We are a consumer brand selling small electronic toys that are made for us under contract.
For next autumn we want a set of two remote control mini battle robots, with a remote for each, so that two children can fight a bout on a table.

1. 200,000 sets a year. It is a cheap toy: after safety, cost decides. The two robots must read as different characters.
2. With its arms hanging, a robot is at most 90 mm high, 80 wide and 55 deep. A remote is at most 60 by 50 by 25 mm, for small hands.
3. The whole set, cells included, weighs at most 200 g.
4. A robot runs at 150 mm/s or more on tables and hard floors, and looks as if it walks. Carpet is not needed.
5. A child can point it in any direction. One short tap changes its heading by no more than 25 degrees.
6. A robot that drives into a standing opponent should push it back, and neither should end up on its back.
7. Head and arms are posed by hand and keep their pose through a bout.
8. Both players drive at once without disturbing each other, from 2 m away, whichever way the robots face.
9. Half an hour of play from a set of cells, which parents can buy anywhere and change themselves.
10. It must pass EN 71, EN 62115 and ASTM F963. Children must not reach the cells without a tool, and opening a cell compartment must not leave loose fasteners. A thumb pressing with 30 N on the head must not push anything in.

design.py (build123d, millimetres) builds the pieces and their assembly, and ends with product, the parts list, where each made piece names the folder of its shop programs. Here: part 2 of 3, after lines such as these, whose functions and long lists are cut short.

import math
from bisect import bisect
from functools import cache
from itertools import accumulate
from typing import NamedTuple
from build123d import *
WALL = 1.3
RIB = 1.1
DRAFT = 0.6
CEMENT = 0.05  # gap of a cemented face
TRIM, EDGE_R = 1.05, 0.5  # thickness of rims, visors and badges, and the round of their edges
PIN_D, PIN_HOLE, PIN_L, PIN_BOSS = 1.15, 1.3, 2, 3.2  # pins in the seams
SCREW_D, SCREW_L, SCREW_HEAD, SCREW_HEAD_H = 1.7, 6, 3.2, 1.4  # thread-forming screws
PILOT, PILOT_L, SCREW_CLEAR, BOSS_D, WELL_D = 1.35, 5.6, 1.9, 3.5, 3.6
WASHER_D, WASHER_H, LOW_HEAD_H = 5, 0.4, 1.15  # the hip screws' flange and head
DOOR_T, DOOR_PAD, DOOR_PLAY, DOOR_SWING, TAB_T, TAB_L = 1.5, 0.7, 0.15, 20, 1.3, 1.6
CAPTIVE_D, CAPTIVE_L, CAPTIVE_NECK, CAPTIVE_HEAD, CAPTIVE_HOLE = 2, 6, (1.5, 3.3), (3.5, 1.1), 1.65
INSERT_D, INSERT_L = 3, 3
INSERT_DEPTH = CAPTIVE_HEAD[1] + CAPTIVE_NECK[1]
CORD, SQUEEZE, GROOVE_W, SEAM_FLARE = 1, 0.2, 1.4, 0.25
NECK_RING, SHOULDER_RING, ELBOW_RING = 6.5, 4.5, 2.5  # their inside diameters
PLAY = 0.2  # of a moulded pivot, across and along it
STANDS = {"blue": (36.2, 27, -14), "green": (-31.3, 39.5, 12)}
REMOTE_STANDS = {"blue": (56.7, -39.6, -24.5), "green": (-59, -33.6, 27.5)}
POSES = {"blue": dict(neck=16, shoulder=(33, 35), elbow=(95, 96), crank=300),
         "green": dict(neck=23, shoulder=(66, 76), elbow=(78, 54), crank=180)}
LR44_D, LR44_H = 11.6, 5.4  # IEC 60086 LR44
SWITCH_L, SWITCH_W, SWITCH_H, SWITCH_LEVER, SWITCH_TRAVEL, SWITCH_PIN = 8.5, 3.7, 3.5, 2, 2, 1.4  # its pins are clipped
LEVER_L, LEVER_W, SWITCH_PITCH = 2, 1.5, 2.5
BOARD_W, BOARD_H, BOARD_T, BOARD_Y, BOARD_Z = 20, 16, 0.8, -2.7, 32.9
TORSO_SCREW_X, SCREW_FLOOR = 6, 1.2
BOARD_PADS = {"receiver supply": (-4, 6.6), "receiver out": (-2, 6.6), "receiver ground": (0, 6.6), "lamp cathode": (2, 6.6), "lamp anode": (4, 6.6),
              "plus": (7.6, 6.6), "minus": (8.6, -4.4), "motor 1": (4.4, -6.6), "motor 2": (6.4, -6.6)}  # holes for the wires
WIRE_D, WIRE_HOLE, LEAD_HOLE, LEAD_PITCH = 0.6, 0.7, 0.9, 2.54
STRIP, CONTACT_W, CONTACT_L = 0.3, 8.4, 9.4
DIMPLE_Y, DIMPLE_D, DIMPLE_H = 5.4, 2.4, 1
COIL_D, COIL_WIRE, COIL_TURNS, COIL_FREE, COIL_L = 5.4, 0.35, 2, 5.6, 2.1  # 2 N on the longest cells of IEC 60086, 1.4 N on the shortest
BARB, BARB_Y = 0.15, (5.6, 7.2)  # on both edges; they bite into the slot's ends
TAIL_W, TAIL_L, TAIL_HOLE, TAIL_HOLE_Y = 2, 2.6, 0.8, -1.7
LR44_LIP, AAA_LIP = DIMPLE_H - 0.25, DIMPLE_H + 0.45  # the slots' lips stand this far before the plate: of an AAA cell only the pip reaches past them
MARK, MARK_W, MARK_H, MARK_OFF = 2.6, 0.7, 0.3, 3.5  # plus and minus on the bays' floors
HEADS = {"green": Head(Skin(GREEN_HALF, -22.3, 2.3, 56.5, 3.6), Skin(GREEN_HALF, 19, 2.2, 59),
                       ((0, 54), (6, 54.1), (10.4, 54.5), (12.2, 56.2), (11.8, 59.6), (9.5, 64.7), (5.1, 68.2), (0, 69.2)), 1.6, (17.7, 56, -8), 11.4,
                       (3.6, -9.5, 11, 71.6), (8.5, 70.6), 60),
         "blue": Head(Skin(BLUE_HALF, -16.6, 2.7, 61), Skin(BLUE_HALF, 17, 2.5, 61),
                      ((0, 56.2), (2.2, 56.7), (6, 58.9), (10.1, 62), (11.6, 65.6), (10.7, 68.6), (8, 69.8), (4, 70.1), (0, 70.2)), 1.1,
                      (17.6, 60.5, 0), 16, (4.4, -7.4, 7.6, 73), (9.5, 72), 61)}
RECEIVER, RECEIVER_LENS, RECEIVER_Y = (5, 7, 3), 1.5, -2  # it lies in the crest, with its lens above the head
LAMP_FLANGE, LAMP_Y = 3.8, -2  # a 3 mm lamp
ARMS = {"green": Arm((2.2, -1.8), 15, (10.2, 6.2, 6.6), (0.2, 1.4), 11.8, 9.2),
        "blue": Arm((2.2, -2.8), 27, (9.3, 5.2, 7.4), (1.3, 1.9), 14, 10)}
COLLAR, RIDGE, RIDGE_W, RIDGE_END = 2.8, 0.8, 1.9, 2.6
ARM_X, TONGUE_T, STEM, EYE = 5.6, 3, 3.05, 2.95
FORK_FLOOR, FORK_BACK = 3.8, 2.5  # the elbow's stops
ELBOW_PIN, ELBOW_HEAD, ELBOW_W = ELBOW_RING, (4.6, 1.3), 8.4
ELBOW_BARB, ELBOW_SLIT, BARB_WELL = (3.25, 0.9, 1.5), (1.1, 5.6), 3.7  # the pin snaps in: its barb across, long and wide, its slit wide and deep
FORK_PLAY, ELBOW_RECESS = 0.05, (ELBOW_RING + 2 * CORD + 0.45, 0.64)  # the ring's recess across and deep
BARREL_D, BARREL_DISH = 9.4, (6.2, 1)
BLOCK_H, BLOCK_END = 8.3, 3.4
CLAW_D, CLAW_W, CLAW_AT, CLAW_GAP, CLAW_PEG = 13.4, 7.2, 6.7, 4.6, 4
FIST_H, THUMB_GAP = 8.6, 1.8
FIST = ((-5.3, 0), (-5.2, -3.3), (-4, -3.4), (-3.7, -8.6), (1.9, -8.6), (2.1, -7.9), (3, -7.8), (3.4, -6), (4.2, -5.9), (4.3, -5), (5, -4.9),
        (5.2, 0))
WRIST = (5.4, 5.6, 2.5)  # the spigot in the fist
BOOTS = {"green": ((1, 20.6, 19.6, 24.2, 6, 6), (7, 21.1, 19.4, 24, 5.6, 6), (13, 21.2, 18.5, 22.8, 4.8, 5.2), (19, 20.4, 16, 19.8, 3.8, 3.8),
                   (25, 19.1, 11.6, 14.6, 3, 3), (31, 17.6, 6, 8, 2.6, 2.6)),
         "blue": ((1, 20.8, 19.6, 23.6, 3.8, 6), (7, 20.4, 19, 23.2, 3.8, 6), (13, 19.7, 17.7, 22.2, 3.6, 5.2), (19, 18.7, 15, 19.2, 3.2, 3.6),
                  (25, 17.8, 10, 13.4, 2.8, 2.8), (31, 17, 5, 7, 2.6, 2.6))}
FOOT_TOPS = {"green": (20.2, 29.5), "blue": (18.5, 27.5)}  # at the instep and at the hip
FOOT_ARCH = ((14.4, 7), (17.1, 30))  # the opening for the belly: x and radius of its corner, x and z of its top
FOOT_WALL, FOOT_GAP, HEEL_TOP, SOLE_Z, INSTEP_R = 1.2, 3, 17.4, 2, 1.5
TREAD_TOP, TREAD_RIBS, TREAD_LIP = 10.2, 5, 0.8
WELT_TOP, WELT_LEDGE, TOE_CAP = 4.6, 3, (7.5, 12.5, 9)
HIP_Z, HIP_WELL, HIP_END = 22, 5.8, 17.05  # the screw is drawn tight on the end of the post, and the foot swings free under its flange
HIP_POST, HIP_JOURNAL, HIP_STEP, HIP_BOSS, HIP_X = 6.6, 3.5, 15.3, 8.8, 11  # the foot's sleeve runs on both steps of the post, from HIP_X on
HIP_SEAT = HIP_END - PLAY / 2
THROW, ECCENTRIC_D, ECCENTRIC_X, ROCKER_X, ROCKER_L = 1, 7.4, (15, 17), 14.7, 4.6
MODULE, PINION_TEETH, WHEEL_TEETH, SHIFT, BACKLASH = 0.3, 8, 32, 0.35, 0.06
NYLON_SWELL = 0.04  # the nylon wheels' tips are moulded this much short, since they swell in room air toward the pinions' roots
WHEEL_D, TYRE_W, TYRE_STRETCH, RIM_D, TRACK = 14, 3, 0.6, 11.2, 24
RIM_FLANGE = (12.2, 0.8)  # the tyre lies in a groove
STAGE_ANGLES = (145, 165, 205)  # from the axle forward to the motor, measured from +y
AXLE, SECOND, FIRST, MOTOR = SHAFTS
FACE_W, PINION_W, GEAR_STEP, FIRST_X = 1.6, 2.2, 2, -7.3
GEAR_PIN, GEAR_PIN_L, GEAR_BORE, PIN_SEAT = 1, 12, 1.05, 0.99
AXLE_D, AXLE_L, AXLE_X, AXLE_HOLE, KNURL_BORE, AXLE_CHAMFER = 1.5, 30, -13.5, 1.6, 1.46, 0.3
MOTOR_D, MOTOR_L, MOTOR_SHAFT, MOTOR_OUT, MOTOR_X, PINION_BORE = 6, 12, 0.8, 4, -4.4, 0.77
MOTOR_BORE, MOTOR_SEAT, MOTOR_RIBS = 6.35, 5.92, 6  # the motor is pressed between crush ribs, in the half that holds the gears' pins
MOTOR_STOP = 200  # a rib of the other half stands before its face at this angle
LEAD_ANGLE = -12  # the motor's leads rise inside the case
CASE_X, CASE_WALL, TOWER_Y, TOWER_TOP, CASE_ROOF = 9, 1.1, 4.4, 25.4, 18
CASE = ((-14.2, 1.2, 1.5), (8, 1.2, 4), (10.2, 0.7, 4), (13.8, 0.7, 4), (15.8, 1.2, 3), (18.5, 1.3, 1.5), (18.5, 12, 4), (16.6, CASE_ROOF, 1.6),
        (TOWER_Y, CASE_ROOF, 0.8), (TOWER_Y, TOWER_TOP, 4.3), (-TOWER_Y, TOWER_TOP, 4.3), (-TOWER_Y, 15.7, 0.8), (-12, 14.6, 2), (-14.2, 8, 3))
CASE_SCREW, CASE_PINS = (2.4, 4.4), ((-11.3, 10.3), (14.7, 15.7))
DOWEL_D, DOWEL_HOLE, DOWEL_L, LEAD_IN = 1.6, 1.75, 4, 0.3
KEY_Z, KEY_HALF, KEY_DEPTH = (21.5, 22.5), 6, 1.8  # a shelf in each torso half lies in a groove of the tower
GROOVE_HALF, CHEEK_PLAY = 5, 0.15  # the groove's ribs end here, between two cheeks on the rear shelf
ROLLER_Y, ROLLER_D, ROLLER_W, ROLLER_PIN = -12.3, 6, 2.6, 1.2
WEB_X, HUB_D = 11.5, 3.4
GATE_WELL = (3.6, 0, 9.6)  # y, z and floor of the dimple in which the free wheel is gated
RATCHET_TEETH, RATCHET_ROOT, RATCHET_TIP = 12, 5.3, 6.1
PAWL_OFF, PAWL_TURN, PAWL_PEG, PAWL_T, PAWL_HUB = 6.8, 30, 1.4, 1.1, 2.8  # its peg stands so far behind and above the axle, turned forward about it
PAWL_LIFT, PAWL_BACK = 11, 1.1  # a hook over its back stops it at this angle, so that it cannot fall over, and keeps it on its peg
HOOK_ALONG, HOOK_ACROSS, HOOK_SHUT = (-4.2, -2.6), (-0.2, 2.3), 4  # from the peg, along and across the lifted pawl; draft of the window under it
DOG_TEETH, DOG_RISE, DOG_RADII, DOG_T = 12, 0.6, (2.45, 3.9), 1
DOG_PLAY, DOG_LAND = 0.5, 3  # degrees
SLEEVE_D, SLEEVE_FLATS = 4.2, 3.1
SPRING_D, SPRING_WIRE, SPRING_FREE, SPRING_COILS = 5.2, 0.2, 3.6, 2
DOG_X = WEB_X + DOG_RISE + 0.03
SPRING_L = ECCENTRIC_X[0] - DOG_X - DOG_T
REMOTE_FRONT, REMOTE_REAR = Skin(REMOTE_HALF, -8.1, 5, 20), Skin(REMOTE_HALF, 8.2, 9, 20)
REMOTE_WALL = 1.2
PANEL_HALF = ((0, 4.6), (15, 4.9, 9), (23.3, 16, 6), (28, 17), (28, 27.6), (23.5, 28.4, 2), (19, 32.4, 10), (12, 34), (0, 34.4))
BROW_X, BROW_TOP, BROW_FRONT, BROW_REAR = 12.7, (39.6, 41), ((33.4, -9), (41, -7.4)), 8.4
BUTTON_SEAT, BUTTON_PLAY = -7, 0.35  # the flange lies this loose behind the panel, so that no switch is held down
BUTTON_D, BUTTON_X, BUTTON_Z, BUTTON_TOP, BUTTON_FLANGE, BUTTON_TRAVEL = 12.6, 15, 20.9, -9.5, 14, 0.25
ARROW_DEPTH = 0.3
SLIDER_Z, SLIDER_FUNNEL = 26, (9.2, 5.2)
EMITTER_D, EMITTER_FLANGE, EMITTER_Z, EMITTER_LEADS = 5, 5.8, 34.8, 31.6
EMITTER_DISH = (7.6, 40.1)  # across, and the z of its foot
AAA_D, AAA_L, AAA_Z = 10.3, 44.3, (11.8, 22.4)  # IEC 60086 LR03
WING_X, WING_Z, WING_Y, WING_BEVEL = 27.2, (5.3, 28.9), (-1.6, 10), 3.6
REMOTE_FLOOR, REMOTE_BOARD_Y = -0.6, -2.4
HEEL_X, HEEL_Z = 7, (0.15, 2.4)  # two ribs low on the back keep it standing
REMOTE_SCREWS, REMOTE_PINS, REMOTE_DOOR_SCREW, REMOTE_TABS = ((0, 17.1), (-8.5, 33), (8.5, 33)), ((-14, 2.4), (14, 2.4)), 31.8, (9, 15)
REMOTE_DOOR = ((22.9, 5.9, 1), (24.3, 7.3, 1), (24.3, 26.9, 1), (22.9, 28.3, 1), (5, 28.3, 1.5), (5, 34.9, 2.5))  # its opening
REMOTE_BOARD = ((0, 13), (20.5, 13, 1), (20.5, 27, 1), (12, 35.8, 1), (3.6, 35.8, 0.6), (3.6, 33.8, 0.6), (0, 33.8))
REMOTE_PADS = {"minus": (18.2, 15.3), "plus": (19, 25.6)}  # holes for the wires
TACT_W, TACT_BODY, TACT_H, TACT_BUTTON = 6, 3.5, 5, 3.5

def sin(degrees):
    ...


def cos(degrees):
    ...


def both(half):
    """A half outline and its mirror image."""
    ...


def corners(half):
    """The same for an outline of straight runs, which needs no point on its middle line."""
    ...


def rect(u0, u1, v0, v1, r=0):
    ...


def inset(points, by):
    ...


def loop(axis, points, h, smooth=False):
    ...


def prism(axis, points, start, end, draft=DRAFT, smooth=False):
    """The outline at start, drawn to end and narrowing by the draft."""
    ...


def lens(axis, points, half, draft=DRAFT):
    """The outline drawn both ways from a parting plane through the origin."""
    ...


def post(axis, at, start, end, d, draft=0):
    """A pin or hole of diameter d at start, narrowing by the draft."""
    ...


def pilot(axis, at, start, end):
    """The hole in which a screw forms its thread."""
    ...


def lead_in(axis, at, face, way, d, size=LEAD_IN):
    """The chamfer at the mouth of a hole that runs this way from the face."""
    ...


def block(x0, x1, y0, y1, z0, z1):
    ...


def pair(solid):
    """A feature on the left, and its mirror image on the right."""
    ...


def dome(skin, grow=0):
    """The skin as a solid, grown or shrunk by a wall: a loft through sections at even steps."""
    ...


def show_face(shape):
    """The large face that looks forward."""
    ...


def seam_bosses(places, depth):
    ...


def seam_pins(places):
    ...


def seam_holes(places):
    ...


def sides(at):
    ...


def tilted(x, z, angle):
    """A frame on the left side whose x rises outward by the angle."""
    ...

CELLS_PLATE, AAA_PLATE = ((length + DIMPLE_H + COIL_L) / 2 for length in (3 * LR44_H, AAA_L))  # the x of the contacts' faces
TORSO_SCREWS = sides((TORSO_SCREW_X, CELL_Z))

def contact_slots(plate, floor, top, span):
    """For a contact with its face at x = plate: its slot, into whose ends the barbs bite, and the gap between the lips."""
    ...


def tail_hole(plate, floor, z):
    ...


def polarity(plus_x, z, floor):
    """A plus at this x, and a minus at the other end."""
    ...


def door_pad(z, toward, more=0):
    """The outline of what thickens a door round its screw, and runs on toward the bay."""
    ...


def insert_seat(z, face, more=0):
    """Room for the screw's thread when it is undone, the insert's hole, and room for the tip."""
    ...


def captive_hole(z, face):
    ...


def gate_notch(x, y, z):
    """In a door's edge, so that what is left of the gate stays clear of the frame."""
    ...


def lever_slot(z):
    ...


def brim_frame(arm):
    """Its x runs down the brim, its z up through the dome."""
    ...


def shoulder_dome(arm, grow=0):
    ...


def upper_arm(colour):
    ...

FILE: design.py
def make_green_upper_arm():
    return upper_arm("green")


def make_blue_upper_arm():
    return upper_arm("blue")


def collar_side(arm):
    """All that lies between the cap and the torso."""
    return brim_frame(arm).inverse() * block(-15, COLLAR + CEMENT, -9, 9, -15, 15)


def shoulder_cap(colour):
    arm = ARMS[colour]
    with BuildPart() as cap:
        add(shoulder_dome(arm))
        add([shoulder_dome(arm, -RIB), collar_side(arm)], mode=Mode.SUBTRACT)
        add(block(-15, 15, -RIDGE_W / 2 - CEMENT, RIDGE_W / 2 + CEMENT, RIDGE_END - 0.1, 15), mode=Mode.SUBTRACT)  # for the ridge
    return cap.part


def make_green_shoulder_cap():
    return shoulder_cap("green")


def make_blue_shoulder_cap():
    return shoulder_cap("blue")


def fork():
    """The forearm's slot for the tongue. Its back wall and its floor are the elbow's stops, and its mouth widens to ride over the ring."""
    half = TONGUE_T / 2 + FORK_PLAY
    return [prism("z", rect(-half, half, -9, STEM - 0.03), -FORK_FLOOR, 7, -DRAFT),
            prism("z", rect(-half - 0.06, half + 0.06, -9, 9), FORK_BACK, 7, -10)]


def elbow_bores(colour, side, end=ELBOW_W / 2 + 1, more=0):
    """The pin's seat in one cheek, and round it the blue barrel's dish, or a well for the barb."""
    well = BARREL_DISH[0] if colour == "blue" else BARB_WELL
    return [post("x", (0, 0), side * (TONGUE_T / 2 + 2 * more), side * end, ELBOW_PIN + PLAY / 2 + more),
            post("x", (0, 0), side * (ELBOW_W / 2 - BARREL_DISH[1] - more), side * end, well + more)]


def make_blue_forearm():
    wrist = ARMS["blue"].wrist
    with BuildPart() as forearm:
        add(post("x", (0, 0), -ELBOW_W / 2, ELBOW_W / 2, BARREL_D))
        chamfer(forearm.edges().filter_by(GeomType.CIRCLE), 0.4)
        add(lens("z", rect(-ELBOW_W / 2 + 0.02, ELBOW_W / 2 - 0.02, -9, 9), 6), mode=Mode.INTERSECT)
        add(prism("z", rect(-3.85, 3.85, -3.95, 3.95, 2.2), 0, -wrist, 2))
        add([*fork(), *elbow_bores("blue", 1), *elbow_bores("blue", -1)], mode=Mode.SUBTRACT)
        add(post("z", (0, 0), -wrist, -FORK_FLOOR - WALL, CLAW_PEG + 0.12, DRAFT), mode=Mode.SUBTRACT)
    return forearm.part


def make_green_forearm():
    wrist = ARMS["green"].wrist
    w, h, length = WRIST
    with BuildPart() as forearm:
        add(lens("z", rect(-ELBOW_W / 2, ELBOW_W / 2, -BLOCK_H / 2, BLOCK_H / 2, 0.7), wrist))
        add(prism("x", rect(-BLOCK_H / 2 - 0.05, BLOCK_H / 2 + 0.05, -20, BLOCK_END, 2.4), -6, 6, 0), mode=Mode.INTERSECT)
        add(prism("z", rect(-w / 2, w / 2, -h / 2, h / 2, 0.5), -wrist, -wrist - length))
        add([*fork(), *elbow_bores("green", 1), *elbow_bores("green", -1)], mode=Mode.SUBTRACT)
        add(prism("z", rect(-w / 2 + 1, w / 2 - 1, -h / 2 + 1, h / 2 - 1, 0.5), -wrist - length, -FORK_FLOOR - WALL), mode=Mode.SUBTRACT)
    return forearm.part


def pin_seat(colour):
    """The x on which the pin's head bears."""
    return ELBOW_W / 2 - BARREL_DISH[1] * (colour == "blue")


def snap_pin(colour):
    (d, h), (barb_d, barb_l, barb_w), (slit, deep) = ELBOW_HEAD, ELBOW_BARB, ELBOW_SLIT
    catch = BARREL_DISH[1] - ELBOW_W / 2 - pin_seat(colour) - 0.05
    tip = catch - barb_l
    with BuildPart() as pin:
        with BuildSketch(Plane.XY):
            with BuildLine():
                Polyline((h, 0), (tip, 0), (tip, ELBOW_PIN / 2 - 0.1), (catch - 0.2, barb_d / 2), (catch, barb_d / 2), (catch, ELBOW_PIN / 2),
                         (0, ELBOW_PIN / 2), (0, d / 2), (0.6, d / 2))
                TangentArc((h, 0), (0.6, d / 2), tangent=(0, 1))
            make_face()
        revolve(axis=Axis.X)
        add(lens("z", rect(tip - 1, tip + deep, -slit / 2, slit / 2, slit / 2 - 0.05), ELBOW_PIN, -DRAFT), mode=Mode.SUBTRACT)
        add([block(tip - 1, catch, -d, d, side * barb_w / 2, side * d) for side in (-1, 1)], mode=Mode.SUBTRACT)  # the barb passes the hole once the slit is shut
    return pin.part


def make_green_elbow_pin():
    return snap_pin("green")


def make_blue_elbow_pin():
    return snap_pin("blue")


def make_green_fist():
    """Origin at the wrist; the stepped knuckles look outward, the thumb inward."""
    w, h, _ = WRIST
    with BuildPart() as fist:
        add(prism("y", FIST, -FIST_H / 2, FIST_H / 2, 0))
        add(prism("z", rect(-5.4, 5.4, -FIST_H / 2 + 0.02, FIST_H / 2 - 0.02, 0.9), 0, -10, 2), mode=Mode.INTERSECT)
        add(prism("z", rect(-9, FIST[2][0] - 0.1, -THUMB_GAP / 2, THUMB_GAP / 2), 0, FIST[2][1] - 0.5, -DRAFT), mode=Mode.SUBTRACT)
        add(prism("z", rect(-w / 2 - CEMENT, w / 2 + CEMENT, -h / 2 - CEMENT, h / 2 + CEMENT, 0.5), 0, FIST[3][1] + 2.2), mode=Mode.SUBTRACT)
    return fist.part


def make_blue_claw():
    """Origin in its middle; the peg points to +z."""
    r, half, gap = CLAW_D / 2, CLAW_W / 2, CLAW_GAP / 2
    with BuildPart() as claw:
        with BuildSketch(Plane.XY):
            with BuildLine():
                Polyline((0, r), (0, 0), (half - 1.8, 0), (half - 1.8, 0.7), (half - 0.3, 0.8), (half - 0.3, 2), (1.2, 2.2), (1.2, 3.4), (half, 3.6),
                         (half, r - 1.3))
                TangentArc((half, r - 1.3), (half - 0.7, r - 0.45), tangent=(0, 1))
                RadiusArc((half - 0.7, r - 0.45), (0, r), -10)
            make_face()
            mirror(about=Plane.YZ)
        revolve(axis=Axis.X)
        add(lens("x", [(0.7 - gap, -2.1, 0.6), (gap - 0.7, -2.1, 0.6), (gap + 0.4, -r - 1), (-gap - 0.4, -r - 1)], half + 1, -DRAFT),
            mode=Mode.SUBTRACT)
        add(post("z", (0, 0), r - 1, CLAW_AT + 3.5, CLAW_PEG))
    return claw.part


# Feet
def footprint(z, wide, toe, heel, *fullness):
    """A level section of the left foot, from the robot's middle plane outward."""
    points = []
    for t in range(-90, 91, 15):
        full = fullness[t > 0]
        reach = (abs(cos(t)) ** full + abs(sin(t)) ** full) ** (-1 / full)
        x = reach * cos(t)
        points.append(Vector(wide * x, (toe if t < 0 else heel) * reach * sin(t) * (1 - 0.04 * x), z))
    return Wire([Edge.make_spline(points, parameters=list(range(len(points)))), Edge.make_line(points[-1], points[0])])


@cache
def boot(colour, grow=0):
    return Solid.make_loft([footprint(z, wide + grow, toe + grow * (1 + (z / 36) ** 2), heel + grow, *full)
                            for z, wide, toe, heel, *full in BOOTS[colour]])


def hip_well(end=25):
    return post("x", (0, HIP_Z), HIP_SEAT, end, HIP_WELL, -DRAFT)


def rocker():
    """The two ribs between which the eccentric runs. They lie along the line from the hip to the axle."""
    reach, half = math.dist((0, HIP_Z), AXLE), (ECCENTRIC_D + PLAY) / 2
    frame = Pos(0, 0, HIP_Z) * Rot(bearing(AXLE), 0, 0)
    return [frame * prism("x", rect(reach - ROCKER_L / 2, reach + ROCKER_L / 2, low, low + RIB), ROCKER_X, 25, -DRAFT) for low in (half, -half - RIB)]


def bearing(at):
    """The direction from the hip to a point, from +y upward."""
    return math.degrees(math.atan2(at[1] - HIP_Z, at[0]))


def foot(colour):
    instep, hip = FOOT_TOPS[colour]
    bottom = TREAD_TOP - 0.25 if colour == "green" else WELT_LEDGE + 0.2
    (corner, radius), top = FOOT_ARCH
    side = prism("x", [(-25, bottom), (26, bottom), (26, HEEL_TOP), (11.3, HEEL_TOP, 3), (5, hip, 4), (-25, hip)], 25, FOOT_GAP / 2)
    arch = [(FOOT_GAP / 2 - 0.3, instep - 3), (FOOT_GAP / 2 - 0.1, instep - 0.16, INSTEP_R), (corner, instep + 0.2, radius), top, (top[0], 40),
            (0, 40), (0, instep - 3)]
    with BuildPart() as shell:
        add(boot(colour))
        add(side, mode=Mode.INTERSECT)
        add(prism("y", arch, -25, 12, 0), mode=Mode.SUBTRACT)
        add(boot(colour, -FOOT_WALL), mode=Mode.SUBTRACT)
        inside = [post("x", (0, HIP_Z), HIP_X, 25, HIP_BOSS, -DRAFT), *(rib & side for rib in rocker() if colour == "blue")]
        add([part & boot(colour, -FOOT_WALL / 2) for part in inside])
        add([hip_well(), post("x", (0, HIP_Z), HIP_X, HIP_STEP + PLAY / 2, HIP_POST + 0.1, DRAFT), lead_in("x", (0, HIP_Z), HIP_X, 1, HIP_POST + 0.1),
             post("x", (0, HIP_Z), HIP_X, HIP_SEAT + 1, HIP_JOURNAL + PLAY)], mode=Mode.SUBTRACT)
    return shell.part


def other_side(part):
    with BuildPart() as mirrored:
        add(part)
        mirror(about=Plane.YZ, mode=Mode.REPLACE)
    return mirrored.part


@cache
def make_green_left_foot():
    return foot("green")


def make_green_right_foot():
    return other_side(make_green_left_foot())


@cache
def make_blue_left_foot():
    return foot("blue")


def make_blue_right_foot():
    return other_side(make_blue_left_foot())


@cache
def make_green_left_sole():
    _, wide, toe, heel, *full = BOOTS["green"][1]
    pitch = (TREAD_TOP - SOLE_Z) / TREAD_RIBS
    ribs = [(SOLE_Z + (k + step) * pitch, out - 0.08 * (k - 2) ** 2) for k in range(TREAD_RIBS) for step, out in ((0, 0.1), (0.25, 0.5), (0.75, 0.5))]
    ribs = [(SOLE_Z - 0.2, -0.4), *ribs[1:], (TREAD_TOP + 0.1, -0.2)]
    with BuildPart() as sole:
        add(Solid.make_loft([footprint(z, wide - 0.2, toe + out, heel, *full) for z, out in ribs], ruled=True))
        add(prism("x", rect(-25, 26, SOLE_Z, TREAD_TOP), FOOT_GAP / 2, 25), mode=Mode.INTERSECT)
        add(boot("green", -FOOT_WALL - CEMENT) & prism("x", rect(-25, 25, TREAD_TOP - 2, TREAD_TOP + TREAD_LIP), FOOT_GAP / 2, 25))
        add(boot("green", -FOOT_WALL - 1), mode=Mode.SUBTRACT)
        add([rib & boot("green", -FOOT_WALL - 0.5) & prism("x", rect(-25, 25, SOLE_Z + 0.4, TREAD_TOP + TREAD_LIP - 0.3), FOOT_GAP / 2, 25) for rib in rocker()])
    return sole.part


def make_green_right_sole():
    return other_side(make_green_left_sole())


@cache
def make_blue_left_sole():
    flat, end, top = TOE_CAP
    with BuildPart() as sole:
        add(prism("x", rect(-25, 26, SOLE_Z - 0.1, WELT_TOP), FOOT_GAP / 2, 25))
        add(prism("y", [(FOOT_GAP / 2, 3), (end + 3, 3), (end + 3, WELT_TOP - 0.5), (end - 1, WELT_TOP, 3), (flat + 0.5, top - 0.2, 3),
                        (FOOT_GAP / 2, top)], -8, -25, 0))
        add(boot("blue", TRIM), mode=Mode.INTERSECT)
        add(boot("blue", CEMENT) & prism("x", rect(-25, 25, WELT_LEDGE - 0.06, 20), FOOT_GAP / 2 - 1, 25), mode=Mode.SUBTRACT)
        add(boot("blue", -FOOT_WALL), mode=Mode.SUBTRACT)
    return sole.part


def make_blue_right_sole():
    return other_side(make_blue_left_sole())


# Drive. Wheels and gears turn about x, and keep the robot's x along their axis; the axle and the clutch spring are drawn along z.
def toothed(teeth, shift, start, end, short=0):
    """A spur gear of 20 degrees, with one tooth on +y."""
    pitch = MODULE * teeth / 2
    base, tip, root = pitch * cos(20), pitch + MODULE * (1 + shift - 0.1 * (shift > 0)) - short, pitch - MODULE * (1.25 - shift)

    def involute(angle):
        return math.tan(angle) - angle

    def flank(r, k, side):
        half = (MODULE * (math.pi / 2 + 2 * shift * math.tan(math.radians(20))) - BACKLASH / 2) / (2 * pitch)
        angle = 2 * math.pi * k / teeth + side * (half + involute(math.radians(20)) - involute(math.acos(min(base / r, 1))))
        return Vector(start, r * math.cos(angle), r * math.sin(angle))

    low = max(base, root)
    edges = []
    for k in range(teeth):
        edges += [Edge.make_three_point_arc(*(flank(r, k, -1) for r in (low, (low + tip) / 2, tip))),
                  Edge.make_line(flank(tip, k, -1), flank(tip, k, 1)),
                  Edge.make_three_point_arc(*(flank(r, k, 1) for r in (tip, (low + tip) / 2, low)))]
        gap = Vector(start, root * cos(360 * (k + 0.5) / teeth), root * sin(360 * (k + 0.5) / teeth))
        edges.append(Edge.make_three_point_arc(flank(low, k, 1), gap, flank(low, k + 1, -1)))
    return Solid.extrude(Face(Wire(edges)), (end - start, 0, 0))


def bore(start, end, d):
    return post("x", (0, 0), start, end, d)


def make_motor_pinion():
    with BuildPart() as pinion:
        add(toothed(PINION_TEETH, SHIFT, 0, PINION_W))
        add(bore(0, PINION_W, PINION_BORE), mode=Mode.SUBTRACT)
    return pinion.part


def make_compound_gear():
    with BuildPart() as gear:
        add([toothed(WHEEL_TEETH, -SHIFT, 0, FACE_W, NYLON_SWELL), toothed(PINION_TEETH, SHIFT, FACE_W, FACE_W + PINION_W)])
        add(bore(0, FACE_W + PINION_W, GEAR_BORE), mode=Mode.SUBTRACT)
    return gear.part


def make_axle_gear():
    with BuildPart() as gear:
        add([toothed(WHEEL_TEETH, -SHIFT, 0, FACE_W), bore(FACE_W, 2 * FACE_W + 1, HUB_D)])
        add([bore(0, 5, KNURL_BORE), post("x", (0, 0), 0, 0.3, KNURL_BORE + 0.5, 56)], mode=Mode.SUBTRACT)
    return gear.part


def make_axle():
    with BuildPart() as axle:
        Cylinder(AXLE_D / 2, AXLE_L, align=(Align.CENTER, Align.CENTER, Align.MIN))
        chamfer(axle.edges().filter_by(GeomType.CIRCLE), AXLE_CHAMFER)
    return axle.part


RIM_X = (TRACK - TYRE_W) / 2


def wheel_rim():
    """With the flange that keeps the tyre on."""
    flange, thick = RIM_FLANGE
    with BuildPart() as rim:
        add(bore(RIM_X + TYRE_W, RIM_X + TYRE_W + thick, flange))
        chamfer(rim.edges().group_by(Axis.X)[-1], 0.3)
        add(bore(RIM_X, RIM_X + TYRE_W, RIM_D))
    return rim.part


def eccentric(start):
    with BuildPart() as disc:
        add(post("x", (THROW, 0), start, ECCENTRIC_X[1], ECCENTRIC_D))
        chamfer(disc.edges().group_by(Axis.X)[-1], LEAD_IN)
    return disc.part


def make_fixed_wheel():
    flange, thick = RIM_FLANGE
    face = RIM_X + TYRE_W + thick
    with BuildPart() as wheel:
        add([wheel_rim(), bore(RIM_X - thick, RIM_X, flange), eccentric(face)])
        add([post("x", (0, 0), RIM_X - thick, face - 1, RIM_D - 2, DRAFT), post("x", (THROW, 0), ECCENTRIC_X[1], face, ECCENTRIC_D - 2.4, DRAFT)], mode=Mode.SUBTRACT)
        add(bore(CASE_X + 0.15, face - 0.5, HUB_D))
        add([bore(CASE_X, face, KNURL_BORE), lead_in("x", (0, 0), CASE_X + 0.15, 1, KNURL_BORE)], mode=Mode.SUBTRACT)
    return wheel.part


def dog_teeth(face, way):
    """Saw teeth on the plane x = face. Those that stand toward +x have their steep faces toward -z on +y."""
    pitch = 360 / DOG_TEETH
    inner, outer = DOG_RADII[0] + 0.05 * way, DOG_RADII[1] - 0.05 * way
    ramp = [(DOG_PLAY, DOG_RISE), (DOG_PLAY + DOG_LAND, DOG_RISE), (pitch * 0.48, DOG_RISE * 0.5), (pitch - DOG_LAND - 3 * DOG_PLAY, 0.02)]
    tooth = Solid.make_loft([Rot(way * angle, 0, 0) * loop("z", rect(face - 0.2 * way, face + way * height, inner, outer), 0)
                             for angle, height in ramp], ruled=True)
    return [Rot(k * pitch, 0, 0) * tooth for k in range(DOG_TEETH)]


def make_free_wheel():
    step = 360 / RATCHET_TEETH
    ratchet = [(r * cos(90 + k * step + a), r * sin(90 + k * step + a)) for k in range(RATCHET_TEETH)
               for r, a in ((RATCHET_ROOT, 0), (RATCHET_TIP, 0), (RATCHET_TIP, 4))]
    with BuildPart() as wheel:
        add([wheel_rim(), prism("x", ratchet, CASE_X + 0.3, RIM_X, 0), bore(CASE_X + 0.15, RIM_X, HUB_D)])
        add(post("x", (0, 0), WEB_X, ECCENTRIC_X[0], RIM_D - 2, -DRAFT), mode=Mode.SUBTRACT)
        add(dog_teeth(WEB_X, 1))
        add([bore(CASE_X, RIM_X + TYRE_W, AXLE_HOLE + 0.05), post("x", GATE_WELL[:2], CASE_X, GATE_WELL[2], 1.6)], mode=Mode.SUBTRACT)
    return wheel.part


def make_tyre():
    with BuildPart() as tyre:
        add(bore(RIM_X, RIM_X + TYRE_W, WHEEL_D))
        fillet(tyre.edges().filter_by(GeomType.CIRCLE), 0.4)
        add(bore(RIM_X, RIM_X + TYRE_W, RIM_D - TYRE_STRETCH), mode=Mode.SUBTRACT)
    return tyre.part


def sleeve(start, end, play=0):
    return bore(start, end, SLEEVE_D + play) & block(start, end, -SLEEVE_D, SLEEVE_D, -(SLEEVE_FLATS + play) / 2, (SLEEVE_FLATS + play) / 2)


def make_clutch_dog():
    with BuildPart() as dog:
        add([bore(DOG_X, DOG_X + DOG_T, 2 * DOG_RADII[1] + 0.4), *dog_teeth(DOG_X, -1)])
        add(sleeve(WEB_X, DOG_X + DOG_T, PLAY), mode=Mode.SUBTRACT)
    return dog.part

def make_clutch_collar():
    """Its flange is the left eccentric."""
    with BuildPart() as collar:
        add([sleeve(WEB_X + 0.15, ECCENTRIC_X[0]), eccentric(ECCENTRIC_X[0])])
        add([bore(WEB_X, ECCENTRIC_X[1], KNURL_BORE), lead_in("x", (0, 0), WEB_X + 0.15, 1, KNURL_BORE, 0.25)], mode=Mode.SUBTRACT)
    return collar.part


def make_clutch_spring():
    with BuildPart() as spring:
        with BuildSketch():
            Circle(SPRING_D / 2)
            Circle(SPRING_D / 2 - SPRING_WIRE, mode=Mode.SUBTRACT)
        extrude(amount=SPRING_L)
    return spring.part


def make_pawl():
    """Origin on its peg. Its weight lays its tip behind a tooth of the ratchet."""
    y, z = 0.15 - PAWL_OFF, RATCHET_ROOT - PAWL_OFF + 0.04
    with BuildPart() as pawl:
        add([bore(0, PAWL_HUB, PAWL_PEG + 2.1),
             prism("x", [(y, z), (y + 0.3, z + 0.05), (y + 2.6, z + 0.95), (0, -0.7), (0, PAWL_BACK), (y + 2.3, PAWL_BACK), (y + 0.1, z + 1.2)], 0, PAWL_T, 0)])
        add(bore(0, PAWL_HUB, PAWL_PEG + PLAY), mode=Mode.SUBTRACT)
    return pawl.part


def make_nose_roller():
    with BuildPart() as roller:
        add(bore(-ROLLER_W / 2, ROLLER_W / 2, ROLLER_D))
        fillet(roller.edges().filter_by(GeomType.CIRCLE), 0.6)
        add(bore(-ROLLER_W / 2 - 2, ROLLER_W / 2 + 2, ROLLER_PIN))
    return roller.part


ROLLER = (ROLLER_Y, ROLLER_D / 2)
INNER_X = CASE_X - CASE_WALL
GEAR_X = [FIRST_X + k * GEAR_STEP for k in (2, 1, 0)]  # axle gear, second and first gear
PIN_X = 0.6 - CASE_X  # the gear pins are pressed into the left half; they end in blind holes of the right one, which the second locates
PAWL_PIVOT = (AXLE[0] + PAWL_OFF * (cos(PAWL_TURN) - sin(PAWL_TURN)), AXLE[1] + PAWL_OFF * (cos(PAWL_TURN) + sin(PAWL_TURN)))


def case_half(side):
    """A tray from the middle plane outward, with the hip post, the grooves for the torso's shelves, the axle's bearing and the roller's seat."""
    bush, cheek = side * (INNER_X - 1), side * (ROLLER_W / 2 + 0.15)
    reach = TOWER_Y + KEY_DEPTH
    with BuildPart() as half:
        add(prism("x", CASE, 0, side * CASE_X))
        add([prism("x", rect(-reach, reach, z, z + WALL), 0, side * GROOVE_HALF) for z in (KEY_Z[0] - 0.03 - WALL, KEY_Z[1] + 0.03)])
        add(prism("x", inset(CASE, CASE_WALL), 0, side * INNER_X) - block(side * (INNER_X - RIB), side * CASE_X, -9, 9, CASE_ROOF + 0.4, 30), mode=Mode.SUBTRACT)
        add([post("x", (0, HIP_Z), side * INNER_X, side * HIP_STEP, HIP_POST + 0.06, DRAFT), post("x", (0, HIP_Z), side * INNER_X, side * HIP_END, HIP_JOURNAL)])
        add(pilot("x", (0, HIP_Z), side * HIP_END, side * (HIP_END - SCREW_L - 0.8)), mode=Mode.SUBTRACT)
        add(post("x", (0, HIP_Z), side * (INNER_X - RIB), side * (CASE_X + 0.2), HIP_JOURNAL - 0.5, 3), mode=Mode.SUBTRACT)
        add([post("x", at, 0, side * INNER_X, DOWEL_D + 2, -DRAFT) for at in CASE_PINS])
        add([post("x", ROLLER, 0, side * INNER_X, PIN_BOSS, -DRAFT), post("x", AXLE, bush, side * INNER_X, AXLE_HOLE + 2)])
        add([post("x", ROLLER, 0, cheek, ROLLER_D + 0.6), post("x", ROLLER, 0, side * (ROLLER_W / 2 + 2.5), ROLLER_PIN + 0.15),
             lead_in("x", ROLLER, cheek, side, ROLLER_PIN + 0.15)], mode=Mode.SUBTRACT)
        add([post("x", AXLE, 0, side * CASE_X, AXLE_HOLE), lead_in("x", AXLE, bush, side, AXLE_HOLE)], mode=Mode.SUBTRACT)
    return half.part


def make_right_gearcase():
    with BuildPart() as case:
        add(case_half(-1))
        add([post("x", CASE_SCREW, 0, -INNER_X, BOSS_D, -DRAFT),
             prism("x", rect(CASE_SCREW[0] - 1.3, CASE_SCREW[0] + 1.3, 1.9, CASE_SCREW[1]), 0, -INNER_X, -DRAFT)])
        add(pilot("x", CASE_SCREW, 0, -PILOT_L - 1), mode=Mode.SUBTRACT)
        add([post("x", at, FIRST_X - 0.1, -INNER_X, PIN_BOSS) for at in (FIRST, SECOND)])
        add([Pos(0, *SECOND) * Rot(STAGE_ANGLES[1], 0, 0) * post("x", (-0.4, v), GEAR_X[1] - 0.1, -INNER_X, 1.5) for v in (-2.1, 2.1)])  # the second gear runs against these
        for at, hole in ((FIRST, GEAR_PIN + PLAY), (SECOND, GEAR_BORE)):
            add([post("x", at, FIRST_X, PIN_X - 0.05, hole), lead_in("x", at, FIRST_X - 0.1, -1, hole)], mode=Mode.SUBTRACT)
        add(Pos(0, *MOTOR) * Rot(MOTOR_STOP, 0, 0) * prism("x", rect(2, 4, -0.6, 0.6), MOTOR_X - 0.1, -INNER_X, -DRAFT))  # it keeps the motor in its bore
        add(post("x", MOTOR, -INNER_X, -CASE_X, MOTOR_SHAFT + 0.6), mode=Mode.SUBTRACT)
        for at in CASE_PINS:
            add([post("x", at, 0, -DOWEL_L - 0.8, DOWEL_HOLE, DRAFT), lead_in("x", at, 0, -1, DOWEL_HOLE)], mode=Mode.SUBTRACT)
    return case.part


def motor_lead_slot():
    return Pos(0, *MOTOR) * Rot(LEAD_ANGLE, 0, 0) * block(MOTOR_X + MOTOR_L, CASE_X + 1, -1.15, 1.15, 0, 7)


def motor_bore(mouth):
    floor = MOTOR_X + MOTOR_L
    ribs = [Pos(0, *MOTOR) * Rot(LEAD_ANGLE + k * 360 / MOTOR_RIBS, 0, 0) * prism("x", rect(2, 4, -0.3, 0.3), floor, mouth) for k in range(MOTOR_RIBS)]
    return [post("x", MOTOR, mouth, floor, MOTOR_BORE, DRAFT).cut(*ribs), post("x", MOTOR, mouth, floor, MOTOR_SEAT), lead_in("x", MOTOR, mouth, 1, MOTOR_SEAT)]


def lead_notch(more=0):
    """The motor's leads leave through the tower's roof, at the seam."""
    return prism("x", rect(-0.9 - more, 0.9 + more, TOWER_TOP - 2, TOWER_TOP + 1), -1, 1.2 + more, 3)


def pawl_hook():
    """The hook, and the window that runs through the wall to the underside of its lip."""
    frame = Pos(0, *PAWL_PIVOT) * Rot(PAWL_TURN - PAWL_LIFT, 0, 0)
    return (frame * prism("x", rect(*HOOK_ALONG, *HOOK_ACROSS), CASE_X, RIM_X + RIB),
            frame * prism("x", rect(*HOOK_ALONG, HOOK_ACROSS[0], PAWL_BACK), RIM_X, INNER_X - 0.1, -HOOK_SHUT))


def make_left_gearcase():
    """It holds the motor and both gear pins, so that one piece of steel sets their centres."""
    first_x, second_x = (GEAR_X[k] + FACE_W + PINION_W + 0.15 for k in (2, 1))
    hook, window = pawl_hook()
    with BuildPart() as case:
        add(case_half(1))
        for at, x in ((FIRST, first_x), (SECOND, second_x)):
            add(post("x", at, x, INNER_X, PIN_BOSS - 0.3, -DRAFT))
        add([post("x", MOTOR, first_x, INNER_X, MOTOR_BORE + 2, -DRAFT),
             post("x", [a + (b - a) * 0.3 for a, b in zip(FIRST, MOTOR)], first_x, INNER_X, PIN_BOSS - 0.6, -DRAFT)])
        add(post("x", CASE_SCREW, 0, INNER_X, WELL_D + 2, -DRAFT))
        for at, x in ((FIRST, first_x), (SECOND, second_x)):
            add([post("x", at, x, PIN_X + GEAR_PIN_L, PIN_SEAT), lead_in("x", at, x, 1, PIN_SEAT, 0.2)], mode=Mode.SUBTRACT)
        add([*motor_bore(first_x), post("x", MOTOR, 0, CASE_X, MOTOR_D - 2)], mode=Mode.SUBTRACT)
        add([motor_lead_slot(), lead_notch()], mode=Mode.SUBTRACT)
        add([post("x", CASE_SCREW, SCREW_FLOOR, CASE_X + 1, WELL_D, -DRAFT), post("x", CASE_SCREW, 0, 2, SCREW_CLEAR)], mode=Mode.SUBTRACT)
        add(post("x", PAWL_PIVOT, INNER_X, CASE_X + PAWL_HUB + 0.4, PAWL_PEG))
        add(hook)
        add(window, mode=Mode.SUBTRACT)
        for at in CASE_PINS:
            add([post("x", at, 0, -DOWEL_L, DOWEL_D, DRAFT), post("x", at, -DOWEL_L, -DOWEL_L - LEAD_IN, DOWEL_D - 0.1, 45)])
    return case.part


# Cell contacts. The plate lies on z = 0 with its foot on y = 0; the dimple rises toward +z.
def barb(pitch):
    edge = (CONTACT_W + pitch) / 2
    return [(edge, BARB_Y[0]), (edge + BARB, BARB_Y[1] - 0.25), (edge + BARB, BARB_Y[1]), (edge, BARB_Y[1])]


def contact(pitch=0):
    """One dimple over a solder tail, or two at this pitch on one plate."""
    places = [(x, DIMPLE_Y) for x in ([-pitch / 2, pitch / 2] if pitch else [0])]
    with BuildPart() as plate:
        with BuildSketch():
            Rectangle(CONTACT_W + pitch, CONTACT_L, align=(Align.CENTER, Align.MIN))
            for side in (-1, 1):
                Polygon(*[(side * x, y) for x, y in barb(pitch)][::side], align=None)
            if not pitch:
                Rectangle(TAIL_W, TAIL_L, align=(Align.CENTER, Align.MAX))
                with Locations((0, TAIL_HOLE_Y)):
                    Circle(TAIL_HOLE / 2, mode=Mode.SUBTRACT)
        extrude(amount=STRIP)
        for z, mode in ((STRIP, Mode.ADD), (0, Mode.SUBTRACT)):
            with Locations(*[(*at, z) for at in places]):
                Cone(DIMPLE_D / 2 + DIMPLE_H, DIMPLE_D / 2, DIMPLE_H, align=(Align.CENTER, Align.CENTER, Align.MIN), mode=mode)
    return plate.part


def make_cell_contact():
    return contact()


def make_bridge_contact():
    return contact(AAA_Z[1] - AAA_Z[0])


def make_cell_spring():
    with BuildPart() as spring:
        with BuildSketch():
            Circle(COIL_D / 2)
            Circle(COIL_D / 2 - COIL_WIRE, mode=Mode.SUBTRACT)
        extrude(amount=COIL_L)
    return spring.part


def make_main_board():
    with BuildPart() as board:
        with BuildSketch():
            RectangleRounded(BOARD_W, BOARD_H, 1)
            with Locations(*[(x, z - BOARD_Z) for x, z in TORSO_SCREWS]):
                Circle(SCREW_CLEAR / 2, mode=Mode.SUBTRACT)
            with Locations(*BOARD_PADS.values()):
                Circle(WIRE_HOLE / 2, mode=Mode.SUBTRACT)
        extrude(amount=BOARD_T)
    return board.part


def make_channel_b_board():
    """The same bare board; a link on it sets the other channel."""
    return make_main_board()


# Remote
REMOTE_BAY = (WING_Z[0] + RIB, WING_Z[1] - RIB)
WINGS = corners([(WING_X - WING_BEVEL, WING_Z[0], 2), (WING_X, WING_Z[0] + WING_BEVEL, 3), (WING_X, WING_Z[1] - WING_BEVEL, 3),
                 (WING_X - WING_BEVEL, WING_Z[1], 2)])
TRIM_WINDOW = corners([(14.5, 6.1, 8), (22.8, 17.2, 4), (22.8, 26.8, 2), (18.4, 31.2, 6), (11.4, 33, 0.5), (11.2, 35.6, 0.5)])  # the panel laps its edge
REMOTE_BOARD_TOP = REMOTE_BOARD_Y - BOARD_T
REMOTE_FACE, DOOR_FOOT = WING_Y[1] + DOOR_T, REMOTE_DOOR[0][1]
BUTTONS = sides((BUTTON_X, BUTTON_Z))
SLIDER_PINS, EMITTER_PINS = [(k * SWITCH_PITCH, SLIDER_Z) for k in (-1, 0, 1)], sides((LEAD_PITCH / 2, EMITTER_LEADS))


def brow(start, end):
    edge, top = BROW_TOP
    return prism("y", [(-BROW_X, BROW_FRONT[0][0]), (BROW_X, BROW_FRONT[0][0]), (BROW_X, edge, 1), (0, top + 0.5, 70), (-BROW_X, edge, 1)], start,
                 end)


def emitter_seat(more=0):
    d, foot = EMITTER_DISH
    return [post("z", (0, 0), EMITTER_Z, EMITTER_Z + 8, EMITTER_D + 0.1 + more),
            Solid.make_cone(EMITTER_D / 2 + more, d / 2 + more, BROW_TOP[1] - foot, Plane.XY.offset(foot))]


def wing_notch(more=0):
    return block(-30, 30, 1, WING_Y[0] - 0.1 - more, WING_Z[0] - 0.1 - more, WING_Z[1] + 0.1 + more)


def make_remote_trim():
    with BuildPart() as trim:
        add(dome(REMOTE_FRONT))
        add(dome(REMOTE_FRONT, -REMOTE_WALL).cut(*seam_bosses(REMOTE_PINS, REMOTE_FRONT.depth)), mode=Mode.SUBTRACT)
        add([prism("y", TRIM_WINDOW, -3, -10), wing_notch(), *emitter_seat(), *seam_holes(REMOTE_PINS)], mode=Mode.SUBTRACT)
        add([block(AAA_PLATE - 2, AAA_PLATE + STRIP + 0.05, 0, REMOTE_FLOOR - TAIL_L - 0.2, z - TAIL_W, z + TAIL_W) for z in AAA_Z], mode=Mode.SUBTRACT)  # for the contacts' tails
    return trim.part


def slider_funnel(more=0):
    w, h = SLIDER_FUNNEL
    top, floor = REMOTE_FRONT.depth - TRIM - 0.2, REMOTE_BOARD_TOP - SWITCH_H - 1
    mouth = rect(-w / 2 - more, w / 2 + more, SLIDER_Z - h / 2 - more, SLIDER_Z + h / 2 + more, 1 + more)
    return prism("y", mouth, top + more, floor + more * 0.9, 35)


def make_remote_front():
    (z0, y0), (z1, y1) = BROW_FRONT
    with BuildPart() as front:
        add(dome(REMOTE_FRONT, TRIM + 2 * CEMENT))
        add(prism("y", corners(PANEL_HALF), WING_Y[0] - 0.1, -11), mode=Mode.INTERSECT)
        fillet([e for e in show_face(front).edges() if e.center().Y < WING_Y[0] - 0.3], EDGE_R)
        add(brow(0, -10) & prism("x", [(1, z0 - 1), (y0 - 0.2, z0 - 1), (y1, z1 - 0.9, 1), (y1 + 3, z1 + 1), (1, z1 + 1)], -20, 20, 0))
        inside = [post("y", at, REMOTE_BOARD_TOP, -9, BOSS_D, -DRAFT)
                  for at in REMOTE_SCREWS] + [slider_funnel(1)] + [post("y", at, BUTTON_SEAT, -9, BUTTON_D + 2.3) for at in BUTTONS]
        add(dome(REMOTE_FRONT, CEMENT).cut(*inside), mode=Mode.SUBTRACT)
        add([pilot("y", at, REMOTE_BOARD_TOP, REMOTE_BOARD_TOP - 4.1) for at in REMOTE_SCREWS], mode=Mode.SUBTRACT)
        add([slider_funnel(), prism("y", lever_slot(SLIDER_Z), -5, -9, 0), *emitter_seat()], mode=Mode.SUBTRACT)
        add([post("y", at, -5, -11, BUTTON_D + 0.4) for at in BUTTONS], mode=Mode.SUBTRACT)
        for x, _ in BUTTONS:  # two pins clock each button by its key
            add([post("y", (x + dx, BUTTON_Z - BUTTON_FLANGE / 2 - 0.9), -8.3, BUTTON_SEAT + 1.7, 1.1) for dx in (-1.4, 1.4)])
    return front.part


def remote_tab_slots(bottom):
    return pair(block(REMOTE_TABS[0] - 0.1, REMOTE_TABS[1] + 0.1, WING_Y[1] - TAB_T - 0.45, WING_Y[1], bottom, REMOTE_BAY[0] + 0.5))


def make_remote_back():
    top, end = WING_Y[1], AAA_PLATE - AAA_LIP
    with BuildPart() as wings:
        add(prism("y", WINGS, 0, top))
        add(prism("z", corners([(WING_X + 0.1, -1), (WING_X + 0.1, top - 3.6, 2), (WING_X - 2.2, top), (WING_X - 2.6, top + 1)]), 0, 40, 0),
            mode=Mode.INTERSECT)
        add(prism("y", WINGS, 0, WING_Y[0], 8))
    with BuildPart() as back:
        add([dome(REMOTE_REAR), brow(0, BROW_REAR)])
        add(prism("y", inset(corners(REMOTE_DOOR), -RIB), 4, REMOTE_FACE))  # the door's frame
        add(prism("y", rect(-REMOTE_TABS[1] - 2, REMOTE_TABS[1] + 2, DOOR_FOOT - TAB_L - 0.4, DOOR_FOOT), 6, REMOTE_FACE))  # its tabs hook under this rail
        inside = [*seam_bosses(REMOTE_PINS, 9), *(post("y", at, 0, 9, WELL_D + 2, -DRAFT) for at in REMOTE_SCREWS[1:]),
                  post("y", (0, REMOTE_DOOR_SCREW), REMOTE_FACE - INSERT_DEPTH - INSERT_L - 0.8, 9, 2 * INSERT_D + 0.2, -DRAFT),
                  prism("y", WINGS, 0, 9, -DRAFT)]
        add(dome(REMOTE_REAR, -REMOTE_WALL).cut(*inside), mode=Mode.SUBTRACT)
        add(wings.part)
        add(pair(prism("y", rect(HEEL_X - 0.7, HEEL_X + 0.7, *HEEL_Z), 3, REMOTE_REAR.depth - 0.3) - dome(REMOTE_REAR, -REMOTE_WALL / 2)))
        add([post("y", at, 0.5, REMOTE_BOARD_Y, WELL_D + (2 if at[0] else 0)) for at in REMOTE_SCREWS])
        add([post("y", at, WING_Y[0] + 0.1, REMOTE_BOARD_Y, 2.4) for at in BUTTONS])  # they back the click switches
        add([prism("y", corners(REMOTE_DOOR), top, REMOTE_FACE + 1, -DRAFT),
             prism("y", door_pad(REMOTE_DOOR_SCREW, REMOTE_BAY[1] - 3, 0.3), top - DOOR_PAD, REMOTE_FACE, -DRAFT)], mode=Mode.SUBTRACT)
        add(prism("y", rect(-end, end, *REMOTE_BAY), top, REMOTE_FLOOR), mode=Mode.SUBTRACT)
        for z in AAA_Z:
            add([*contact_slots(AAA_PLATE, REMOTE_FLOOR, top, [z]), tail_hole(AAA_PLATE, REMOTE_FLOOR, z)], mode=Mode.SUBTRACT)
        add([cutter.mirror(Plane.YZ) for cutter in contact_slots(AAA_PLATE, REMOTE_FLOOR, top, AAA_Z)], mode=Mode.SUBTRACT)
        add([post("y", at, REMOTE_FLOOR, 10, WELL_D, -DRAFT) for at in REMOTE_SCREWS[1:]], mode=Mode.SUBTRACT)
        add([post("y", at, 0, REMOTE_BOARD_Y - 1, SCREW_CLEAR) for at in REMOTE_SCREWS], mode=Mode.SUBTRACT)
        add([*insert_seat(REMOTE_DOOR_SCREW, REMOTE_FACE), *emitter_seat(), *remote_tab_slots(DOOR_FOOT - TAB_L - 1)], mode=Mode.SUBTRACT)
        add(seam_pins(REMOTE_PINS))
        add([mark for z, side in zip(AAA_Z, (-1, 1)) for mark in polarity(side * (end - 4), z + side * MARK_OFF, REMOTE_FLOOR)])
    return back.part


def make_remote_door():
    y, half = WING_Y[1], AAA_PLATE - AAA_LIP - 1
    with BuildPart() as door:
        add(prism("y", inset(corners(REMOTE_DOOR), DOOR_PLAY), y, REMOTE_FACE, 0))
        add(prism("y", door_pad(REMOTE_DOOR_SCREW, REMOTE_BAY[1] - 3), y, y - DOOR_PAD, 0) & block(-9, 9, 0, y, REMOTE_BAY[1] - 1.5, 40))
        for z, depth in ((sum(AAA_Z) / 2, 2.4), (REMOTE_BAY[1] - 1, 1.6)):  # ribs between the cells and along the free edge
            add(prism("y", rect(-half, half, z - 0.5, z + 0.5), y, y - depth))
        add(pair(block(*REMOTE_TABS, y - TAB_T, y, DOOR_FOOT - TAB_L, DOOR_FOOT + TAB_L)))
        add([*captive_hole(REMOTE_DOOR_SCREW, REMOTE_FACE), gate_notch(REMOTE_DOOR[1][0], y, sum(AAA_Z) / 2)], mode=Mode.SUBTRACT)
    return door.part


BUTTON_T = REMOTE_BOARD_TOP - TACT_H - BUTTON_TOP  # its crown lies on the click switch


def button(arrow):
    """Origin in the middle of its crown, which looks toward +z; the key points to -y."""
    seat = BUTTON_TOP - BUTTON_SEAT - BUTTON_PLAY
    with BuildPart() as cap:
        with BuildSketch(Plane.XZ):
            Polygon((0, 0), (BUTTON_D / 2 - 0.35, 0), (BUTTON_D / 2 - 0.05, -0.3), (BUTTON_D / 2, seat), (BUTTON_FLANGE / 2 - 0.02, seat),
                    (BUTTON_FLANGE / 2, seat - TRIM),
                    (BUTTON_D / 2 - TRIM, seat - TRIM), (BUTTON_D / 2 - RIB, -BUTTON_T), (0, -BUTTON_T), align=None)
        revolve(axis=Axis.Z)
        add(block(-0.7, 0.7, -BUTTON_D / 2, -BUTTON_FLANGE / 2 - 1.5, seat - TRIM, seat))
        add(prism("z", arrow, -ARROW_DEPTH, 1, 0), mode=Mode.SUBTRACT)
    return cap.part


def make_forward_button():
    return button(both([(0.5, -3.2), (0.5, 1), (1.5, 1), (0, 3.4)]))


def make_turn_button():
    return button([(2.8, 1.9), (-2.8, 1.9), (-2.8, -2.1), (0.2, -2.1), (0.2, -2.9), (2, -1.65), (0.2, -0.4), (0.2, -1.2), (-1.9, -1.2), (-1.9, 1),
                   (2.8, 1)])


def make_remote_board():
    with BuildPart() as board:
        add(prism("z", corners(REMOTE_BOARD), 0, BOARD_T, 0))
        add([post("z", at, 0, BOARD_T, SCREW_CLEAR) for at in REMOTE_SCREWS] + [post("z", at, 0, BOARD_T, WIRE_HOLE) for at in REMOTE_PADS.values()],
            mode=Mode.SUBTRACT)
        add([post("z", at, 0, BOARD_T, LEAD_HOLE) for at in SLIDER_PINS + EMITTER_PINS], mode=Mode.SUBTRACT)
    return board.part


# Bought parts
def make_screw(flange=False):
    top = LOW_HEAD_H if flange else SCREW_HEAD_H
    with BuildPart() as screw:
        with BuildSketch(Plane.XZ):
            seat = [(WASHER_D / 2, 0), (WASHER_D / 2, WASHER_H), (SCREW_HEAD / 2, WASHER_H)] if flange else [(SCREW_HEAD / 2, 0)]
            Polygon((0, -SCREW_L), (0.15, -SCREW_L), (SCREW_D / 2, 1.36 - SCREW_L), (SCREW_D / 2, 0), *seat, (SCREW_HEAD / 2, 0.8),
                    (1.1, top), (0, top), align=None)
        revolve(axis=Axis.Z)
        with Locations((0, 0, top)):
            Box(1.7, 0.4, 1.3, mode=Mode.SUBTRACT)
            Box(0.4, 1.7, 1.3, mode=Mode.SUBTRACT)
    return screw.part


def make_hip_screw():
    return make_screw(flange=True)


def make_door_screw():
    (neck_d, neck_l), (head_d, head_h), r = CAPTIVE_NECK, CAPTIVE_HEAD, CAPTIVE_D / 2
    with BuildPart() as screw:
        with BuildSketch(Plane.XZ):
            Polygon((0, -CAPTIVE_L), (r - 0.3, -CAPTIVE_L), (r, 0.3 - CAPTIVE_L), (r, -neck_l), (neck_d / 2, -neck_l), (neck_d / 2, 0), (head_d / 2, 0),
                    (head_d / 2, head_h - 0.4), (head_d / 2 - 0.5, head_h), (0, head_h), align=None)
        revolve(axis=Axis.Z)
        with Locations((0, 0, head_h)):
            Box(1.9, 0.45, 1.4, mode=Mode.SUBTRACT)
            Box(0.45, 1.9, 1.4, mode=Mode.SUBTRACT)
    return screw.part


def make_door_insert():
    with BuildPart() as insert:
        with BuildSketch():
            Circle(INSERT_D / 2)
            Circle(CAPTIVE_D / 2, mode=Mode.SUBTRACT)
        extrude(amount=-INSERT_L)
    return insert.part


def o_ring(bore_d):
    with BuildPart() as ring:
        Torus((bore_d + CORD) / 2, CORD / 2)
    return ring.part


def make_neck_ring():
    return o_ring(NECK_RING)


def make_shoulder_ring():
    return o_ring(SHOULDER_RING)


def make_elbow_ring():
    return o_ring(ELBOW_RING)


def make_gear_pin():
    with BuildPart() as pin:
        Cylinder(GEAR_PIN / 2, GEAR_PIN_L, align=(Align.CENTER, Align.CENTER, Align.MIN))
        chamfer(pin.edges().filter_by(GeomType.CIRCLE), 0.1)
    return pin.part


def make_motor_can():
    with BuildPart() as can:
        Cylinder(MOTOR_D / 2, MOTOR_L, align=(Align.CENTER, Align.CENTER, Align.MAX))
        fillet(can.edges().group_by(Axis.Z)[-1], 0.4)
        add(post("z", (0, 0), 0, 0.5, 2.2))
        add([post("z", (0, 0), -MOTOR_L, 0.4 - MOTOR_L, MOTOR_D - 1), post("z", (0, 0), 0.5, 2 - MOTOR_L, MOTOR_SHAFT + 0.06)], mode=Mode.SUBTRACT)
    return can.part


def make_motor_shaft():
    with BuildPart() as shaft:
        add(post("z", (0, 0), 3 - MOTOR_L, MOTOR_OUT, MOTOR_SHAFT))
        chamfer(shaft.edges().group_by(Axis.Z)[-1], 0.1)
    return shaft.part


def make_button_cell():
    with BuildPart() as cell:
        add([post("z", (0, 0), 0, LR44_H - 0.4, LR44_D), post("z", (0, 0), LR44_H - 0.4, LR44_H, LR44_D - 2.6)])
    return cell.part


def make_aaa_cell():
    with BuildPart() as cell:
        add(post("z", (0, 0), 0, AAA_L - 1.2, AAA_D))
        fillet(cell.edges().filter_by(GeomType.CIRCLE), 0.45)
        add(post("z", (0, 0), AAA_L - 1.2, AAA_L, 3.7))
    return cell.part


def make_slide_switch():
    with BuildPart() as body:
        add([block(0.2 - SWITCH_L / 2, SWITCH_L / 2 - 0.2, 0.2 - SWITCH_W / 2, SWITCH_W / 2 - 0.2, 0, 1),
             block(-SWITCH_L / 2, SWITCH_L / 2, -SWITCH_W / 2, SWITCH_W / 2, 0.8, SWITCH_H)])
        with Locations((0, 0, SWITCH_H)):
            Box(LEVER_L + SWITCH_TRAVEL + 0.1, LEVER_W + 0.2, 2, mode=Mode.SUBTRACT)
        with Locations(*[(k * SWITCH_PITCH, 0, -SWITCH_PIN / 2) for k in (-1, 0, 1)]):
            Box(0.6, 0.4, SWITCH_PIN)
    return body.part


def make_switch_lever():
    with BuildPart() as lever:
        with Locations((-SWITCH_TRAVEL / 2, 0, SWITCH_H - 0.95)):
            Box(LEVER_L, LEVER_W, SWITCH_LEVER + 0.95, align=(Align.CENTER, Align.CENTER, Align.MIN))
        with Locations(*[(x - SWITCH_TRAVEL / 2, 0, SWITCH_H + SWITCH_LEVER) for x in (-0.4, 0.4)]):
            Box(0.3, LEVER_W, 0.5, mode=Mode.SUBTRACT)  # grooves for the finger
    return lever.part


def make_click_switch():
    with BuildPart() as body:
        Box(TACT_W, TACT_W, TACT_BODY, align=(Align.CENTER, Align.CENTER, Align.MIN))
        with GridLocations(0, 4.5, 1, 2):
            Box(TACT_W + 3, 0.7, 0.3, align=(Align.CENTER, Align.CENTER, Align.MIN))
        add(post("z", (0, 0), TACT_BODY - 0.8 - BUTTON_TRAVEL, TACT_BODY, TACT_BUTTON + 0.2), mode=Mode.SUBTRACT)
    return body.part


def make_click_plunger():
    with BuildPart() as plunger:
        add(post("z", (0, 0), TACT_BODY - 0.8, TACT_H, TACT_BUTTON))
        chamfer(plunger.edges().group_by(Axis.Z)[-1], 0.15)
    return plunger.part


def diode(d, flange, height):
    with BuildPart() as lamp:
        add(post("z", (0, 0), 0, height, d))
        fillet(lamp.edges().group_by(Axis.Z)[-1], d / 2 - 0.02)
        add(post("z", (0, 0), 0, 1, flange))
    return lamp.part


def make_lamp():
    with BuildPart() as lamp:
        add([diode(3, LAMP_FLANGE, 5.16), *pair(block(1.02, 1.5, -0.25, 0.25, -4, 0))])
    return lamp.part


def make_emitter():
    """Its leads are bent forward into the board."""
    low = EMITTER_LEADS - EMITTER_Z
    with BuildPart() as emitter:
        add([diode(EMITTER_D, EMITTER_FLANGE, 8.6), *pair(block(1.02, 1.52, -0.25, 0.25, low - 0.25, 0)),
             *pair(block(1.02, 1.52, REMOTE_BOARD_TOP - 0.8, 0, low - 0.25, low + 0.25))])
    return emitter.part


def make_receiver():
    w, length, h = RECEIVER
    with BuildPart() as receiver:
        add(block(-w / 2, w / 2, 0, length, 0, h))
        with Locations((0, length / 2, h + RECEIVER_LENS - 1.9)):
            Sphere(1.9)
        add([block(x - 0.25, x + 0.25, -2.5, 0, 0.8, 1.2) for x in (-2, 0, 2)])
    return receiver.part


# Placing
ALONG_X, ALONG_Y = Rot(0, 90, 0), Rot(-90, 0, 0)  # a bought part's z along x or y
FORWARD = Rot(90, 0, 0)  # or toward -y
SIDES = {"right": -1, "left": 1}


def stand(colour, stands=STANDS):
    x, y, turn = stands[colour]
    return Pos(x, y, 0) * Rot(0, 0, turn)


def remote(colour):
    return stand(colour, REMOTE_STANDS)


def posed(colour, joint, side):
    return POSES[colour][joint][side > 0]


def neck(colour):
    return stand(colour) * Rot(0, 0, POSES[colour]["neck"])


def outward(side):
    return Rot(0, 0, 90 - 90 * side)


def ear(colour, side):
    return neck(colour) * outward(side) * tilted(*HEADS[colour].ear)
